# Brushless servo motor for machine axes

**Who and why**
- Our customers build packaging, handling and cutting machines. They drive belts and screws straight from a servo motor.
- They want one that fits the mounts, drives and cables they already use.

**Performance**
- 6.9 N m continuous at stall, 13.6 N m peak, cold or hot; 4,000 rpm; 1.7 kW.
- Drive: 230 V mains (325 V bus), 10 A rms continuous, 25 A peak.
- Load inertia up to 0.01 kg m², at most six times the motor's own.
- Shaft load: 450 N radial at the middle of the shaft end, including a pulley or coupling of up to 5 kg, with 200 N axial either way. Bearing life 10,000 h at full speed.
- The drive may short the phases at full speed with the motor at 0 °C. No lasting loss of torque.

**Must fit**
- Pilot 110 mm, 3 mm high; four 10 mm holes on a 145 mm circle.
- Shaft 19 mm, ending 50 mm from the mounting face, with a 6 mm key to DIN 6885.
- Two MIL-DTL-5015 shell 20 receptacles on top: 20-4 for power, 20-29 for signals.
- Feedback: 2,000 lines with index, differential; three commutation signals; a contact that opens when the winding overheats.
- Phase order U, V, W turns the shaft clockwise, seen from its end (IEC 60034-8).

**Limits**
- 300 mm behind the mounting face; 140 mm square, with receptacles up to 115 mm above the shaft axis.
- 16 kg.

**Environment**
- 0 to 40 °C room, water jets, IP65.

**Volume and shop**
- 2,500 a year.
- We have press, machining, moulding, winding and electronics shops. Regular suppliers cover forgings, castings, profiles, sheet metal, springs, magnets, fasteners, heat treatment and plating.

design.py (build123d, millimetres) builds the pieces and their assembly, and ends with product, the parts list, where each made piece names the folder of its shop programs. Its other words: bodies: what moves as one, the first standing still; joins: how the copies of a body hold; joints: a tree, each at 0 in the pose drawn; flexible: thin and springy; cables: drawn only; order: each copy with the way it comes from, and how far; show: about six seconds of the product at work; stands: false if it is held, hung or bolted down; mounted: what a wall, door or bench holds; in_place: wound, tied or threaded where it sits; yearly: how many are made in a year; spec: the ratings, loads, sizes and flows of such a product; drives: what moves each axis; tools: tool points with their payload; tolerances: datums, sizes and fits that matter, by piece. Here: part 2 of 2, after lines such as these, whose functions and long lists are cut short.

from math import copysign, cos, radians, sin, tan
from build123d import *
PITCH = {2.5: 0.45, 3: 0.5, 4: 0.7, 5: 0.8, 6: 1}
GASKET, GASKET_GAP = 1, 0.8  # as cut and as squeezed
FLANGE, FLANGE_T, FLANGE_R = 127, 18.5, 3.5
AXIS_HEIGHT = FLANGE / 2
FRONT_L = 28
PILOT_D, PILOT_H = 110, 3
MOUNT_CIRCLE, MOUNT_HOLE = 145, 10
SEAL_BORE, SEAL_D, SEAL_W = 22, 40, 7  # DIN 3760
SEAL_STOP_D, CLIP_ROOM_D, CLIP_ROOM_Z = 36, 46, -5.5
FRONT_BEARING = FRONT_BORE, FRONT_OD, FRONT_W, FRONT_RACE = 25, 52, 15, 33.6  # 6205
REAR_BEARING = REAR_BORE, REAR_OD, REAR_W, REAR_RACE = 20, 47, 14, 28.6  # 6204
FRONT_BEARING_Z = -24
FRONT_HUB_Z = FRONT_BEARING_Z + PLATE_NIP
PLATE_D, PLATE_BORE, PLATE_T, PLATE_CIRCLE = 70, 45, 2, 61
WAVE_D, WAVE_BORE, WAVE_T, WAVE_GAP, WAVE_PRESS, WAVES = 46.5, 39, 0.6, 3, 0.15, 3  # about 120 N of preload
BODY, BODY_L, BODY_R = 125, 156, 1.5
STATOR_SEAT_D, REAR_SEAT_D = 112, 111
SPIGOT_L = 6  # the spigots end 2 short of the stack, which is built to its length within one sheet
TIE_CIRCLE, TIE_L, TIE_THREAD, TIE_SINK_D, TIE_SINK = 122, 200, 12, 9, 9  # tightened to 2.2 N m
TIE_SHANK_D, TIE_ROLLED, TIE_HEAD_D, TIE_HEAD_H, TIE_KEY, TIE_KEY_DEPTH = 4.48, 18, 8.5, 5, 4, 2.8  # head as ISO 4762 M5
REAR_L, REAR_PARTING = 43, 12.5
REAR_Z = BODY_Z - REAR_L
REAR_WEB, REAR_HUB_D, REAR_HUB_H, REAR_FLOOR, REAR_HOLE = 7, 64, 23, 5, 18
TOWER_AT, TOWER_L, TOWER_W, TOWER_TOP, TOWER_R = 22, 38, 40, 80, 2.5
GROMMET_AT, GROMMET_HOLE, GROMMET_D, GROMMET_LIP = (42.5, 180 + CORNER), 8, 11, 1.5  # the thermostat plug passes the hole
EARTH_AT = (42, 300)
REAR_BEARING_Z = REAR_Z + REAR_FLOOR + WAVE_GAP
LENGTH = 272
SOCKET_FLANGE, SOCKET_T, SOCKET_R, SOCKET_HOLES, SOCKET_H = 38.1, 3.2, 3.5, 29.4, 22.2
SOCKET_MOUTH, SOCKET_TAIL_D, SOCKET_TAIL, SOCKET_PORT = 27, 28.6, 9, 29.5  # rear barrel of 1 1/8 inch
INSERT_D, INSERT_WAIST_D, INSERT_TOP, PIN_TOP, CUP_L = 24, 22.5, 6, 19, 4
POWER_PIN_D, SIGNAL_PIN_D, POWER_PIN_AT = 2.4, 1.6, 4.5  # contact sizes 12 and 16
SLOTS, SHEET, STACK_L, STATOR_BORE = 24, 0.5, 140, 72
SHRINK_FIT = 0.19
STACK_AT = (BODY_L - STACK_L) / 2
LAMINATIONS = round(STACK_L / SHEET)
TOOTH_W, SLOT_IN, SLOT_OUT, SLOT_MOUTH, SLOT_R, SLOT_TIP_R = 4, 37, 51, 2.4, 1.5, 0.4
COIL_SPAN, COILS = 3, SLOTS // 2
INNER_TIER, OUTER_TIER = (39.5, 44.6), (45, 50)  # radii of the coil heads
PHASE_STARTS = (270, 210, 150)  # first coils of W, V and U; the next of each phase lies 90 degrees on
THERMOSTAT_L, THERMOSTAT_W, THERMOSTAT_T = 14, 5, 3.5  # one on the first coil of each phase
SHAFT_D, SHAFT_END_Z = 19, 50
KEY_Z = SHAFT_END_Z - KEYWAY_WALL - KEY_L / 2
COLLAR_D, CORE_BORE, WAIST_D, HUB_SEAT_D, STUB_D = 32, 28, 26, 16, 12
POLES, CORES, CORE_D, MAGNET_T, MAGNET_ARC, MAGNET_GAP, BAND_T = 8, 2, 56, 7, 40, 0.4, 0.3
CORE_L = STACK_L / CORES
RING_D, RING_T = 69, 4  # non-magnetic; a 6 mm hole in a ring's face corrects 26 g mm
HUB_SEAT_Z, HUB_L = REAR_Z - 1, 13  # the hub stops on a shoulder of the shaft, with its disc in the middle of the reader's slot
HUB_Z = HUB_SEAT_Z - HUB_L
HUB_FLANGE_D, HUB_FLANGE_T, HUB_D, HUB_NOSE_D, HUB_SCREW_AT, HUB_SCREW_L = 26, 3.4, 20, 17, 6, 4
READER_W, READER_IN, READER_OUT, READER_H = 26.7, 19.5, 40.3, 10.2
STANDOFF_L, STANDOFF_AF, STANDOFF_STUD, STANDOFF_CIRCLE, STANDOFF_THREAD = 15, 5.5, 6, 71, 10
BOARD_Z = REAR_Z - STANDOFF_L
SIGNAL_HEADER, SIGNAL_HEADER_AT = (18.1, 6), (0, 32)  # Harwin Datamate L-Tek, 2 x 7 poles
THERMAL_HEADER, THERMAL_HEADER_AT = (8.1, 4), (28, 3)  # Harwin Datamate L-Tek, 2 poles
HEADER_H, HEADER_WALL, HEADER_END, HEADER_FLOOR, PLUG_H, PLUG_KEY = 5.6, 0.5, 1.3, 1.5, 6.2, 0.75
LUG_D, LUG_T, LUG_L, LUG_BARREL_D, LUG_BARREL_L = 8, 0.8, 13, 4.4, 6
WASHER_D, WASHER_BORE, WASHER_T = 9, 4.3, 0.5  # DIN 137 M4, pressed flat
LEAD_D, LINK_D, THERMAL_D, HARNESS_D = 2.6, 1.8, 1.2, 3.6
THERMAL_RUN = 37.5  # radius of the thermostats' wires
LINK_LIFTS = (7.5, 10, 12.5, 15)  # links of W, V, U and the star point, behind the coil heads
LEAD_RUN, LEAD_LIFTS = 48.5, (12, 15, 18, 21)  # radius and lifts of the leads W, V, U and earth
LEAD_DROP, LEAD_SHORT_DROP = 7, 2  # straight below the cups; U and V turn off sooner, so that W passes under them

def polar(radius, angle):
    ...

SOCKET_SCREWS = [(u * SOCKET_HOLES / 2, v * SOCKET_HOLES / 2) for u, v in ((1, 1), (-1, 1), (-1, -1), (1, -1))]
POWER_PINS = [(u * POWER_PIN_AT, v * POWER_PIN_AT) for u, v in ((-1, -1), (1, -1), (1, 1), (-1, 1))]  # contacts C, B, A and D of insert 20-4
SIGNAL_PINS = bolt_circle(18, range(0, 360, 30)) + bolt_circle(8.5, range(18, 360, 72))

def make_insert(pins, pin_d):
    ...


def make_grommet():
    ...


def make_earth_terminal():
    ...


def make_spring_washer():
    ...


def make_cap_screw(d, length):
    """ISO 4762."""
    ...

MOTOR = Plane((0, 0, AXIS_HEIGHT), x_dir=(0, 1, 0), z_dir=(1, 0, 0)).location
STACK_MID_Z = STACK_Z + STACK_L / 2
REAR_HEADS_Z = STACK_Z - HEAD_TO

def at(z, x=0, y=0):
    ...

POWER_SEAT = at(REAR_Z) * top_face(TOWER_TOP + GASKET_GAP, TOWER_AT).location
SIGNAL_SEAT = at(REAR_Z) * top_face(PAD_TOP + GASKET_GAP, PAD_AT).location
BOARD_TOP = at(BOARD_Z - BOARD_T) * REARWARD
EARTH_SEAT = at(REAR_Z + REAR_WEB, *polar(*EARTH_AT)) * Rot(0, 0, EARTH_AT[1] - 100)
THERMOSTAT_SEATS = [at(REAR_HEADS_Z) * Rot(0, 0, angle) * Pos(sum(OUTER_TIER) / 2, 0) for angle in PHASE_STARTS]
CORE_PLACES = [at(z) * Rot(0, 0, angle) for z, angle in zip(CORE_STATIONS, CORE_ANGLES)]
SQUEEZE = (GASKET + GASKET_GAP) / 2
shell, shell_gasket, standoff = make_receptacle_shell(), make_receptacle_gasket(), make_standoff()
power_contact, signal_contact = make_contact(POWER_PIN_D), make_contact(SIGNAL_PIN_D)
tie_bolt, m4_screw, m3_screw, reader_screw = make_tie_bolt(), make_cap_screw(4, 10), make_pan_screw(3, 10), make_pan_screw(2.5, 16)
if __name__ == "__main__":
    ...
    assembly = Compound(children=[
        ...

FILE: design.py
        at(REAR_Z, *polar(*GROMMET_AT)) * make_grommet(),  # Grommet
        EARTH_SEAT * make_earth_terminal(),  # Earth terminal
        EARTH_SEAT * Pos(0, 0, LUG_T) * make_spring_washer(),  # Spring washer
        EARTH_SEAT * Pos(0, 0, LUG_T + WASHER_T) * make_cap_screw(4, 8),  # Earth screw
        *[seat * Pos(0, 0, -SQUEEZE) * shell_gasket for seat in (POWER_SEAT, SIGNAL_SEAT)],  # Receptacle gasket
        POWER_SEAT * shell,  # Power receptacle
        POWER_SEAT * make_insert(POWER_PINS, POWER_PIN_D),  # Power insert
        *[POWER_SEAT * Pos(*p) * power_contact for p in POWER_PINS],  # Power contact
        SIGNAL_SEAT * shell,  # Encoder receptacle
        SIGNAL_SEAT * make_insert(SIGNAL_PINS, SIGNAL_PIN_D),  # Signal insert
        *[SIGNAL_SEAT * Pos(*p) * signal_contact for p in SIGNAL_PINS],  # Signal contact
        *[seat * Pos(*p, SOCKET_T) * m3_screw for seat in (POWER_SEAT, SIGNAL_SEAT) for p in SOCKET_SCREWS],  # Receptacle screw, thread lock
    ])


# ---------------------------------------------------------------- product

def copies(name, count, first=1):
    return [f"{name}-{k}" for k in range(first, first + count)]


def heading(place, x, y, z):
    """A direction of that place, in the product's frame."""
    return [round(v, 4) for v in (place * Pos(x, y, z)).position - place.position]


def via(place, point, direction):
    """A cable's point and direction, given at that place."""
    return ["frame", [round(v, 2) for v in (place * Pos(*point)).position], heading(place, *direction)]


def round_axis(radius, angle, z, way):
    """A cable's point where it runs round the shaft."""
    return via(MOTOR, (*polar(radius, angle), z), (*polar(way, angle + 90), 0))


def tier_radius(coil_angle):
    return sum(OUTER_TIER if coil_angle % 60 else INNER_TIER) / 2


def coil_end(coil_angle, offset, way):
    """Where a wire enters (+1) or leaves (-1) the rear head of a coil."""
    return via(MOTOR, (*polar(tier_radius(coil_angle), coil_angle + offset), REAR_HEADS_Z), (0, 0, way))


def link(start, end, lift, leave=15, enter=-15, rise=11):
    """Sleeved wire from the end of one coil to another; it runs behind the gap between the tiers."""
    gap = (INNER_TIER[1] + OUTER_TIER[0]) / 2
    run = [round_axis((gap + tier_radius(a)) / 2, a + offset, REAR_HEADS_Z - lift, 1) for a, offset in ((start, leave + rise), (end, enter - rise))]
    return {"d": LINK_D, "finish": "#d8c79a plastic", "through": [coil_end(start, leave, -1), *run, coil_end(end, enter, 1)]}


def power_lead(colour, pin, lift, last, end):
    """From its solder cup the long way round the bearing hub; this slack lets the receptacle be soldered by hand outside the tower."""
    way = copysign(1, last - 90)
    first = 90 + way * 18
    steps = round(abs(last - first) / 30)
    drop = [via(POWER_SEAT, (*pin, -SOCKET_TAIL - CUP_L - down), (0, 0, -1)) for down in (0, LEAD_SHORT_DROP if pin[0] > 0 else LEAD_DROP)]
    run = [round_axis(LEAD_RUN, first + (last - first) * k / steps, REAR_HEADS_Z - lift + (0 if k else 4), way) for k in range(steps + 1)]
    return {"d": LEAD_D, "finish": f"{colour} plastic", "through": [*drop, *run, end]}


def thermostat_end(phase, side, way):
    """Where a wire enters (+1) or leaves (-1) the thermostat of a phase, on its inner face."""
    return via(THERMOSTAT_SEATS[phase], (-THERMOSTAT_W / 2, side * THERMOSTAT_L / 4, -THERMOSTAT_T / 2), (way, 0, 0))


def thermal_link(phase):
    """From the thermostat of one phase to that of the next."""
    run = [round_axis(THERMAL_RUN, angle, REAR_HEADS_Z - THERMOSTAT_T, -1) for angle in (PHASE_STARTS[phase] - 16, PHASE_STARTS[phase + 1] + 16)]
    return {"d": THERMAL_D, "finish": "white plastic", "through": [thermostat_end(phase, -1, -1), *run, thermostat_end(phase + 1, 1, 1)]}


def thermal_lead(phase, side):
    """From one end of the chain of thermostats through the grommet to its plug."""
    angle, (x, y), beside = PHASE_STARTS[phase], polar(*GROMMET_AT), side * THERMAL_D / 2
    return {"d": THERMAL_D, "finish": "white plastic", "through": [
        thermostat_end(phase, side, -1),
        via(MOTOR, (*polar(THERMAL_RUN, angle + side * 5), REAR_HEADS_Z - 8), (0, 0, -1)),
        *[round_axis(THERMAL_RUN, a, REAR_HEADS_Z - 14, -side) for a in (angle - side * 5, GROMMET_AT[1] + side * 16)],
        via(at(REAR_Z), (x, y - beside, REAR_WEB + GROMMET_LIP), (0, 0, -1)),
        via(at(BOARD_Z), (x, y - beside, -10), (0, 0, -1)),
        via(BOARD_TOP, (33.6 - beside, -6.6, 19 + beside), (-0.5, 0.86, 0)),
        via(BOARD_TOP, (THERMAL_HEADER_AT[0] - side, THERMAL_HEADER_AT[1], HEADER_FLOOR + PLUG_H), (0, 0, -1))]}


def put(names, way=None, travel=30):
    step = {"put": [names] if isinstance(names, str) else names}
    return {**step, "from": way, "travel": travel} if way else step


def made(folder, material, finish):
    return {"folder": folder, "material": material, "finish": finish}


FRONT, REAR, ABOVE, BELOW = [1, 0, 0], [-1, 0, 0], [0, 0, 1], [0, 0, -1]
BLACK = "#1d1d20 paint"
CHROMATE = "#74503a paint"  # the receptacles are plated and chromated
POWER_UNIT = "MS3102R20-4P box receptacle, 4 pins size 12, 23 A 900 V"
SIGNAL_UNIT = "MS3102R20-29P box receptacle, 17 pins size 16"
SIGNAL_PAIR, THERMAL_PAIR = (f"Harwin Datamate L-Tek keyed latching connector, {poles} poles, 125 C" for poles in (14, 2))
WIRE = {"bought": "enamelled copper winding wire 0.8 mm, class H, 27 turns of 3 in hand", "material": "copper", "finish": "copper", "grams": 150}
PAPER = {"bought": "aramid insulating paper tape 0.25 mm, class H", "material": "aramid paper", "finish": "#e8dfc0 plastic", "grams": 1.2}
SHEETS, LINERS, WEDGES = copies("Stator lamination", LAMINATIONS), copies("Slot liner", SLOTS), copies("Slot wedge", SLOTS)
WINDING = [f"{'Outer' if k % 2 else 'Inner'} stator coil-{k // 2 + 1}" for k in range(COILS)]
MAGNETS, THERMOSTATS = copies("Rotor magnet", POLES * CORES), copies("Thermostat", len(PHASE_STARTS))

product = {
    "name": "Brushless servo motor F-4050",
    "yearly": 2500,
    "pieces": {
        "Housing": made("housing", "aluminium 6061-T6", BLACK),  # the shrink fit wants the stronger alloy
        "Front bell": made("front_bell", "aluminium A356", BLACK),
        "Rear bell": made("rear_bell", "aluminium A356", BLACK),
        "Encoder cover": made("encoder_cover", "aluminium A380", BLACK),
        "Tie bolt": {**made("tie_bolt", "bolt steel 23MnB4", "zinc steel"),
                     "threads": [{"male": True, "d": 5, "pitch": PITCH[5], "from": [0, 0, TIE_ROLLED - TIE_L], "to": [0, 0, -TIE_L]}]},
        "Receptacle gasket": made("receptacle_gasket", "rubber FKM", "black rubber"),
        "Bearing plate": made("bearing_plate", "structural steel S355", "zinc steel"),
        "Stator lamination": made("stator_lamination", "electrical steel M400-50A", "steel"),
        "Slot liner": made("slot_liner", "PPSU", "#d9b56b plastic"),  # liner and wedge bear 180 C, as the wire does
        "Slot wedge": made("slot_wedge", "PPSU", "#d9b56b plastic"),
        "Shaft": made("shaft", "alloy steel 42CrMo4", "polished steel"),
        "Rotor core": made("rotor_core", "free-cutting steel 11SMnPb30", "steel"),
        "Balance ring": made("balance_ring", "stainless steel 303", "stainless steel"),
        "Encoder hub": made("encoder_hub", "aluminium 6061-T6", "aluminium"),
        "Encoder board": made("encoder_board", "FR4", "green plastic"),
        "Inner stator coil": WIRE,
        "Outer stator coil": WIRE,
        "Phase paper": PAPER,
        "Head wrap": PAPER,
        "Thermostat": {"bought": "winding thermostat in an insulating sleeve, normally closed, 130 C", "finish": "white plastic", "grams": 2},
        # The magnets' grade keeps its flux when the phases are shorted to brake a cold motor.
        "Rotor magnet": {"bought": "ferrite arc magnet Y30H-2, R28 x R35 x 70, 40 degrees, parallel magnetised", "material": "ferrite", "finish": "#3a3a3c plastic",
                         "grams": 52},
        "Rotor band": {"bought": "resin glass banding tape 0.3 mm", "material": "glass fibre", "finish": "#c9b36a plastic", "grams": 16},
        "Key": {"bought": "parallel key DIN 6885 A 6x6x40", "material": "steel C45", "finish": "steel", "grams": 11},
        "Core key": {"bought": "parallel key DIN 6885 A 6x6x63", "material": "steel C45", "finish": "steel", "grams": 17},
        "Front bearing inner": {"bought": "BEARING 6205"},  # both bearings are shielded, of clearance C3, and greased for 150 C
        "Front bearing outer": {"bought": "BEARING 6205"},
        "Rear bearing inner": {"bought": "BEARING 6204"},
        "Rear bearing outer": {"bought": "BEARING 6204"},
        "Wave spring": {"bought": "bearing preload wave washer 39 x 46.5 x 0.6, free height 4.5", "material": "spring steel", "finish": "blackened steel", "flexible": True, "grams": 2.4},
        "Circlip": {"bought": "circlip DIN 471 25x1.2", "material": "spring steel", "finish": "blackened steel", "flexible": True, "grams": 2},
        "Shaft seal": {"bought": "radial shaft seal DIN 3760 A 22x40x7", "material": "rubber FKM", "finish": "black rubber", "grams": 10},
        "Front O-ring": {"bought": "ORING 109x1.5", "material": "rubber FKM"},
        "Rear O-ring": {"bought": "ORING 108x1.5", "material": "rubber FKM"},
        "Cover O-ring": {"bought": "ORING 105x2", "material": "rubber FKM"},
        "Code disc": {"bought": "encoder code disc, 2000 lines with index, 50.6 x 20", "material": "glass", "finish": "chrome", "grams": 3},
        "Commutation magnet": {"bought": "bonded ring magnet 28 x 17 x 3, 8 poles on the face", "finish": "#3a3a3c plastic", "grams": 7},
        # The rear bell reaches 112 C before a thermostat opens, so all that the cover holds is bought in a grade for 125 C.
        "Encoder reader": {"bought": "high-temperature optical encoder module, 2000 lines, 3 channels, 5 V, 125 C", "finish": "black plastic", "grams": 5},
        "Reader socket": {"bought": "Samtec HLE-105-02-G-DV-BE socket strip, surface mount, bottom entry, 125 C", "finish": "black plastic", "grams": 0.4},
        "Standoff, thread lock": {"bought": "hexagon standoff M3 x 15, male-female", "material": "brass C360", "finish": "nickel", "grams": 3, "threads": [
            {"male": True, "d": 3, "pitch": PITCH[3], "from": [0, 0, 0], "to": [0, 0, -STANDOFF_STUD]},
            {"male": False, "d": 3, "pitch": PITCH[3], "from": [0, 0, STANDOFF_L], "to": [0, 0, STANDOFF_L - STANDOFF_THREAD]}]},
        "Signal header": {"bought": SIGNAL_PAIR, "finish": "black plastic", "grams": 1},
        "Signal plug": {"bought": SIGNAL_PAIR, "finish": "black plastic", "grams": 1},
        "Thermostat header": {"bought": THERMAL_PAIR, "finish": "black plastic", "grams": 0.2},
        "Thermostat plug": {"bought": THERMAL_PAIR, "finish": "black plastic", "grams": 0.2},
        "Grommet": {"bought": "slit grommet for an 8 mm hole", "material": "silicone", "finish": "black rubber", "grams": 0.6},
        "Earth terminal": {"bought": "serrated ring terminal M4, 2.5 mm2", "material": "copper", "finish": "tin", "grams": 1},
        "Power receptacle": {"bought": POWER_UNIT, "material": "aluminium", "finish": CHROMATE, "grams": 22},
        "Power insert": {"bought": POWER_UNIT, "finish": "black plastic", "grams": 9},
        "Power contact": {"bought": POWER_UNIT, "material": "brass C360", "finish": "silver", "grams": 1.3},
        "Encoder receptacle": {"bought": SIGNAL_UNIT, "material": "aluminium", "finish": CHROMATE, "grams": 22},
        "Signal insert": {"bought": SIGNAL_UNIT, "finish": "black plastic", "grams": 9},
        "Signal contact": {"bought": SIGNAL_UNIT, "material": "brass C360", "finish": "silver", "grams": 0.6},
        "Cover screw, thread lock": {"bought": "ISO4762 M4x10", "finish": "blackened steel"},
        "Plate screw, thread lock": {"bought": "ISO4762 M4x10"},
        "Earth screw": {"bought": "ISO4762 M4x8"},
        "Spring washer": {"bought": "DIN137 M4"},
        "Receptacle screw, thread lock": {"bought": "self-sealing pan head screw M3x10", "material": "steel", "finish": "blackened steel", "grams": 0.8, "threads": [
            {"male": True, "d": 3, "pitch": PITCH[3], "from": [0, 0, 0], "to": [0, 0, -10]}]},
        "Board screw, thread lock": {"bought": "ISO7045 M3x10"},
        "Reader screw, thread lock": {"bought": "ISO7045 M2.5x16"},
        "Set screw, thread lock": {"bought": "ISO4026 M3x4"},
        "Hot-surface sign": {"bought": "self-adhesive polyester warning label, hot surface, ISO 7010-W017, 40 mm, 150 C", "finish": "#f5c400 plastic", "grams": 0.2},
    },
    "bodies": {
        "frame": ["Housing-1"],
        "rotor": ["Shaft-1", "Key-1", *copies("Core key", CORES), *copies("Rotor core", CORES), *MAGNETS, *copies("Balance ring", 2), "Rotor band-1",
                  "Front bearing inner-1", "Rear bearing inner-1", "Circlip-1", "Encoder hub-1", "Set screw, thread lock-1", "Code disc-1", "Commutation magnet-1"],
    },
    "joins": [
        *[[sheet, "Housing-1", "press"] for sheet in SHEETS],  # the housing is shrunk over the stack
        *[[*pair, "glue"] for pair in zip(SHEETS[1:], SHEETS)],  # the coated sheets are bonded to a stack under pressure, before winding
        *[[name, SHEETS[0], "glue"] for name in LINERS],  # one impregnating varnish bonds liners, wedges, coils and papers all along
        *[[WEDGES[2 * k + side], name, "glue"] for k, name in enumerate(WINDING) for side in (1, 1 - COIL_SPAN)],
        *[[name, LINERS[2 * k + 1], "glue"] for k, name in enumerate(WINDING)],
        *[[name, WINDING[tier], "glue"] for tier, paper in enumerate(("Phase paper", "Head wrap")) for name in copies(paper, 2)],
        *[[name, WINDING[angle * COILS // 360], "glue"] for name, angle in zip(THERMOSTATS, PHASE_STARTS)],
        *[[name, "Shaft-1", "press"] for name in copies("Rotor core", CORES) + copies("Balance ring", 2)],  # shrunk on warm
        *[[name, "Shaft-1", "press"] for name in ("Front bearing inner-1", "Rear bearing inner-1", "Key-1", *copies("Core key", CORES))],
        *[[name, f"Rotor core-{k // POLES + 1}", "glue"] for k, name in enumerate(MAGNETS)],
        ["Rotor band-1", MAGNETS[0], "glue"],  # its resin bonds it to all the magnets
        ["Shaft seal-1", "Front bell-1", "press"],
        ["Code disc-1", "Encoder hub-1", "glue"],
        ["Commutation magnet-1", "Encoder hub-1", "glue"],
        ["Encoder hub-1", "Shaft-1", "glue"],  # slow-setting retaining compound for 150 C; it sets after the hub is timed
        ["Hot-surface sign-1", "Housing-1", "glue"],
        *[[name, "Encoder board-1", "solder"] for name in ("Signal header-1", "Thermostat header-1", "Reader socket-1")],
    ],
    "joints": [{"name": "shaft", "type": "hinge", "on": "frame", "moves": "rotor", "at": [0, 0, AXIS_HEIGHT], "axis": FRONT}],
    "drives": [{"joint": "shaft", "by": ["Inner stator coil-1", "Rotor magnet-1"], "rated": 6.9, "peak": 13.6, "speed": 24000, "brake": False}],
    "tools": [{"on": "Shaft-1", "at": [KEY_Z, 0, AXIS_HEIGHT], "payload_kg": 5}],  # a pulley or coupling
    # Supply rails, both from the servo drive in its cabinet, which has the fuses, limits the current and trips when a thermostat opens:
    #   230 V three-phase, 10 A rms lasting at stall, 25 A peak: power receptacle A, B, C -> leads U, V, W (brown, black, blue) of 2 mm2 -> four coils in series a phase -> star point.
    #   Earth: power receptacle D -> lead of 2 mm2 -> ring terminal on the rear bell.
    #   5 V, 0.2 A: encoder receptacle -> harness -> J1 of the encoder board -> reader, Hall latches, line driver.
    # Signals: reader A, B, index -> J3 -> line driver -> J1; Hall A, B, C -> J1; three thermostats in series -> two leads -> J2 -> J1; J1 -> harness -> encoder receptacle.
    "cables": [
        *[power_lead(colour, pin, lift, start - 360 + lift - 12, coil_end(start, -15, 1))
          for colour, pin, lift, start in zip(("blue", "black", "brown"), POWER_PINS, LEAD_LIFTS, PHASE_STARTS)],
        power_lead("green", POWER_PINS[-1], LEAD_LIFTS[-1], EARTH_AT[1] - 55, via(EARTH_SEAT, (LUG_L, 0, LUG_BARREL_D / 2), (-1, 0, 0))),
        *[link(start + 90 * k, start + 90 * (k + 1), lift) for start, lift in zip(PHASE_STARTS, LINK_LIFTS) for k in range(3)],
        *[link(start + 270, start + 330, LINK_LIFTS[-1], 21, 18) for start in PHASE_STARTS[1:]],  # star point
        thermal_lead(0, 1), thermal_link(0), thermal_link(1), thermal_lead(2, -1),
        {"d": HARNESS_D, "finish": "grey plastic", "through": [  # its loop lets the cover come off; the 14 wires fan out to a cup each
            via(BOARD_TOP, (*SIGNAL_HEADER_AT, HEADER_FLOOR + PLUG_H), (0, 0, 1)),
            via(BOARD_TOP, (-11, 25, 21.5), (-0.8, -0.6, 0)),
            via(BOARD_TOP, (-30, -5, 19), (0, -1, -0.1)),
            via(BOARD_TOP, (-12, -23, 16), (1, 0, -0.1)),
            via(BOARD_TOP, (14, 5, 14), (0, 1, 0)),
            via(SIGNAL_SEAT, (*SIGNAL_PINS[4], -SOCKET_TAIL - CUP_L), (0, 0, 1))]},
    ],
    "order": [
        {"group": "stator", "steps": [
            put(SHEETS[0]), *[put(sheet, FRONT, 5) for sheet in SHEETS[1:]],
            put(LINERS, FRONT, 150),
            # The coils are drawn in through the slot mouths, and the phase paper is laid between their tiers
            *[{"put": names, "in_place": "wound"} for names in (WINDING[1::2], copies("Phase paper", 2), WINDING[0::2], copies("Head wrap", 2))],
            put(WEDGES, FRONT, 170), put(THERMOSTATS, REAR)]},
        {"group": "front end", "steps": [
            put("Front bell-1"), put(["Front bearing inner-1", "Front bearing outer-1"], REAR, 40), put("Bearing plate-1", REAR),
            put(copies("Plate screw, thread lock", 4), REAR), put("Front O-ring-1", REAR)]},
        {"group": "rotor", "steps": [
            put("Shaft-1"), put("Balance ring-1", REAR, 220),
            *[step for k, place in enumerate(CORE_PLACES, 1) for step in (put(f"Core key-{k}", heading(place, 1, 0, 0)), put(f"Rotor core-{k}", REAR, 220))],
            put("Balance ring-2", REAR, 80),
            *[put(name, heading(CORE_PLACES[k // POLES], *polar(1, k * 360 / POLES), 0)) for k, name in enumerate(MAGNETS)],
            {"put": ["Rotor band-1"], "in_place": "wound"},
            put(["Rear bearing inner-1", "Rear bearing outer-1"], REAR, 50),
            put("@front end", FRONT, 100), put("Circlip-1", FRONT, 70), put("Shaft seal-1", FRONT, 70)]},
        {"group": "rear end", "steps": [
            put("Rear bell-1"), put("Earth terminal-1", FRONT, 60), put("Spring washer-1", FRONT, 60), put("Earth screw-1", FRONT, 60),
            put("Wave spring-1", FRONT, 60), put("Rear O-ring-1", FRONT)]},
        {"group": "code wheel", "steps": [
            put("Encoder hub-1"), put("Code disc-1", REAR), put("Commutation magnet-1", REAR)]},
        {"group": "board", "steps": [
            put("Encoder board-1"), put(["Signal header-1", "Thermostat header-1", "Reader socket-1"], REAR)]},
        {"group": "cover", "steps": [
            put("Encoder cover-1"), put("Receptacle gasket-2", ABOVE),
            put(["Encoder receptacle-1", "Signal insert-1", *copies("Signal contact", len(SIGNAL_PINS))], ABOVE), put(copies("Receptacle screw, thread lock", 4, 5), ABOVE)]},
        put("Housing-1"), put("@stator", FRONT, 190), put("@rotor", FRONT, 240), put("@rear end", REAR, 80), put(copies("Tie bolt", 4), REAR, 230),
        put("Grommet-1", REAR),  # the thermostat plug has come through the open hole; the grommet closes round its leads
        put("Receptacle gasket-1", ABOVE), put(["Power receptacle-1", "Power insert-1", *copies("Power contact", len(POWER_PINS))], ABOVE),
        put(copies("Receptacle screw, thread lock", 4), ABOVE),
        # The set screw bears on the round shaft, so the wheel can be turned on its shoulder to time the Hall signals to the winding, until its retaining compound sets.
        put("@code wheel", REAR), put("Set screw, thread lock-1", ABOVE, 100), put("Encoder reader-1", BELOW, 50), put(copies("Reader screw, thread lock", 2), REAR),
        put(copies("Standoff, thread lock", 4), REAR), put("@board", REAR), put(copies("Board screw, thread lock", 4), REAR),
        put("Cover O-ring-1", REAR, 40), put(["Thermostat plug-1", "Signal plug-1"], REAR), put("@cover", REAR, 50), put(copies("Cover screw, thread lock", 6), REAR, 60),
        put("Hot-surface sign-1", ABOVE), put("Key-1", ABOVE),
    ],
    "show": [
        {"move": {"shaft": 90}, "seconds": 0.8}, {"move": {"shaft": 180}, "seconds": 0.8}, {"move": {"shaft": -90}, "seconds": 1.2},
        {"move": {"shaft": 1440}, "seconds": 3.2, "steady": True},
    ],
    "tolerances": {
        "Shaft": {"general": "ISO 2768-mK", "datums": [[(FRONT_BORE + COLLAR_D) / 4, 0, FRONT_BEARING_Z], [FRONT_BORE / 2, 0, FRONT_BEARING_Z + FRONT_W / 2]], "features": [
            *[{"at": [d / 2, 0, z], "size": "js5", "ra": 0.4} for d, z in (
                (SHAFT_D, KEY_Z), (FRONT_BORE, FRONT_BEARING_Z + FRONT_W / 2), (CORE_BORE, STACK_MID_Z), (REAR_BORE, REAR_BEARING_Z + REAR_W / 2),
                (STUB_D, HUB_Z + HUB_L / 2))],
            {"at": [(REAR_BORE + WAIST_D) / 4, 0, REAR_BEARING_Z + REAR_W], "place": 0.1}, {"at": [(STUB_D + HUB_SEAT_D) / 4, 0, HUB_SEAT_Z], "place": 0.05}]},
        "Rotor core": {"general": "ISO 2768-mK", "datums": [[(CORE_BORE + CORE_D) / 4, 0, 0], [0, CORE_BORE / 2, CORE_L / 2]], "features": [
            {"at": [0, CORE_BORE / 2, CORE_L / 2], "size": "H6"}, {"at": [0, CORE_D / 2, CORE_L / 2], "size": "h8"}]},
        "Balance ring": {"general": "ISO 2768-mK", "datums": [[(CORE_BORE + RING_D) / 4, 0, 0], [CORE_BORE / 2, 0, RING_T / 2]], "features": [
            {"at": [CORE_BORE / 2, 0, RING_T / 2], "size": "H6"}]},
        "Encoder hub": {"general": "ISO 2768-fH", "datums": [[(STUB_D + HUB_FLANGE_D) / 4, 0, HUB_L], [STUB_D / 2, 0, HUB_L / 2]], "features": [
            {"at": [STUB_D / 2, 0, HUB_L / 2], "size": "H6", "ra": 0.8}, {"at": [(HUB_D + HUB_FLANGE_D) / 4, 0, HUB_L - HUB_FLANGE_T], "place": 0.05}]},
        "Stator lamination": {"general": "ISO 2768-fH", "datums": [[SLOT_OUT + 2, 0, 0], [(STATOR_SEAT_D + SHRINK_FIT) / 2, 0, SHEET / 2]], "features": [
            {"at": [(STATOR_SEAT_D + SHRINK_FIT) / 2, 0, SHEET / 2], "size": "js6"}]},
        "Front bell": {"general": "ISO 2768-mK", "datums": [[(PILOT_D + FLANGE) / 4, 0, 0], [PILOT_D / 2, 0, PILOT_H / 2]], "features": [
            {"at": [PILOT_D / 2, 0, PILOT_H / 2], "size": "h7"}, {"at": [SEAL_D / 2, 0, 0], "size": "H8"}, {"at": [STATOR_SEAT_D / 2, 0, 1 - FRONT_L - SPIGOT_L], "size": "h6"},
            {"at": [FRONT_OD / 2, 0, FRONT_BEARING_Z + FRONT_W / 2], "size": "H7", "ra": 0.8},
            {"at": [PLATE_CIRCLE / 2, 0, FRONT_HUB_Z], "place": 0.02}, {"at": [(CLIP_ROOM_D + FRONT_OD) / 4, 0, FRONT_BEARING_Z + FRONT_W], "place": 0.02},
            {"at": [(STATOR_SEAT_D + BODY) / 4, 0, -FRONT_L], "place": 0.1}]},
        "Rear bell": {"general": "ISO 2768-mK", "datums": [[(REAR_SEAT_D + BODY) / 4, 0, REAR_L], [REAR_SEAT_D / 2, 0, REAR_L + SPIGOT_L - 1]], "features": [
            {"at": [REAR_OD / 2, 0, REAR_HUB_H - REAR_W / 2], "size": "H7", "ra": 0.8}, {"at": [REAR_SEAT_D / 2, 0, REAR_L + SPIGOT_L - 1], "size": "h6"},
            {"at": [WAVE_BORE / 2, 0, REAR_FLOOR], "place": 0.1}, {"at": [0, -READER_IN, 0], "place": 0.1}]},
        "Housing": {"general": "ISO 2768-mK", "datums": [[(STATOR_SEAT_D + BODY) / 4, 0, BODY_L], [STATOR_SEAT_D / 2, 0, BODY_L / 2]], "features": [
            {"at": [STATOR_SEAT_D / 2, 0, BODY_L / 2], "size": "H6"}, {"at": [REAR_SEAT_D / 2, 0, STACK_AT / 2], "size": "H7"},
            {"at": [(STATOR_SEAT_D + BODY) / 4, 0, 0], "place": 0.1}]},
    },
    "stands": False,
    "mounted": ["Front bell-1"],
    "spec": {
        "size": [LENGTH + SHAFT_END_Z, FLANGE, AXIS_HEIGHT + TOWER_TOP + GASKET_GAP + SOCKET_H],
        "grams": 14100,
        "volts": 230, "watts": 1700, "ip": 65, "rpm": 4000,
        "celsius": [0, 100], "ambient": 90,  # the frame, and the air round the board, at rated torque in a room of 40 C
        "mates": [["Front bell-1", f"PCD {MOUNT_CIRCLE}"]],
        "loads": [{"on": "Shaft-1", "newtons": 450, "way": BELOW, "at": [SHAFT_END_Z / 2, 0, AXIS_HEIGHT]}, {"joint": "shaft", "newton_metres": 13.6}],
    },
}
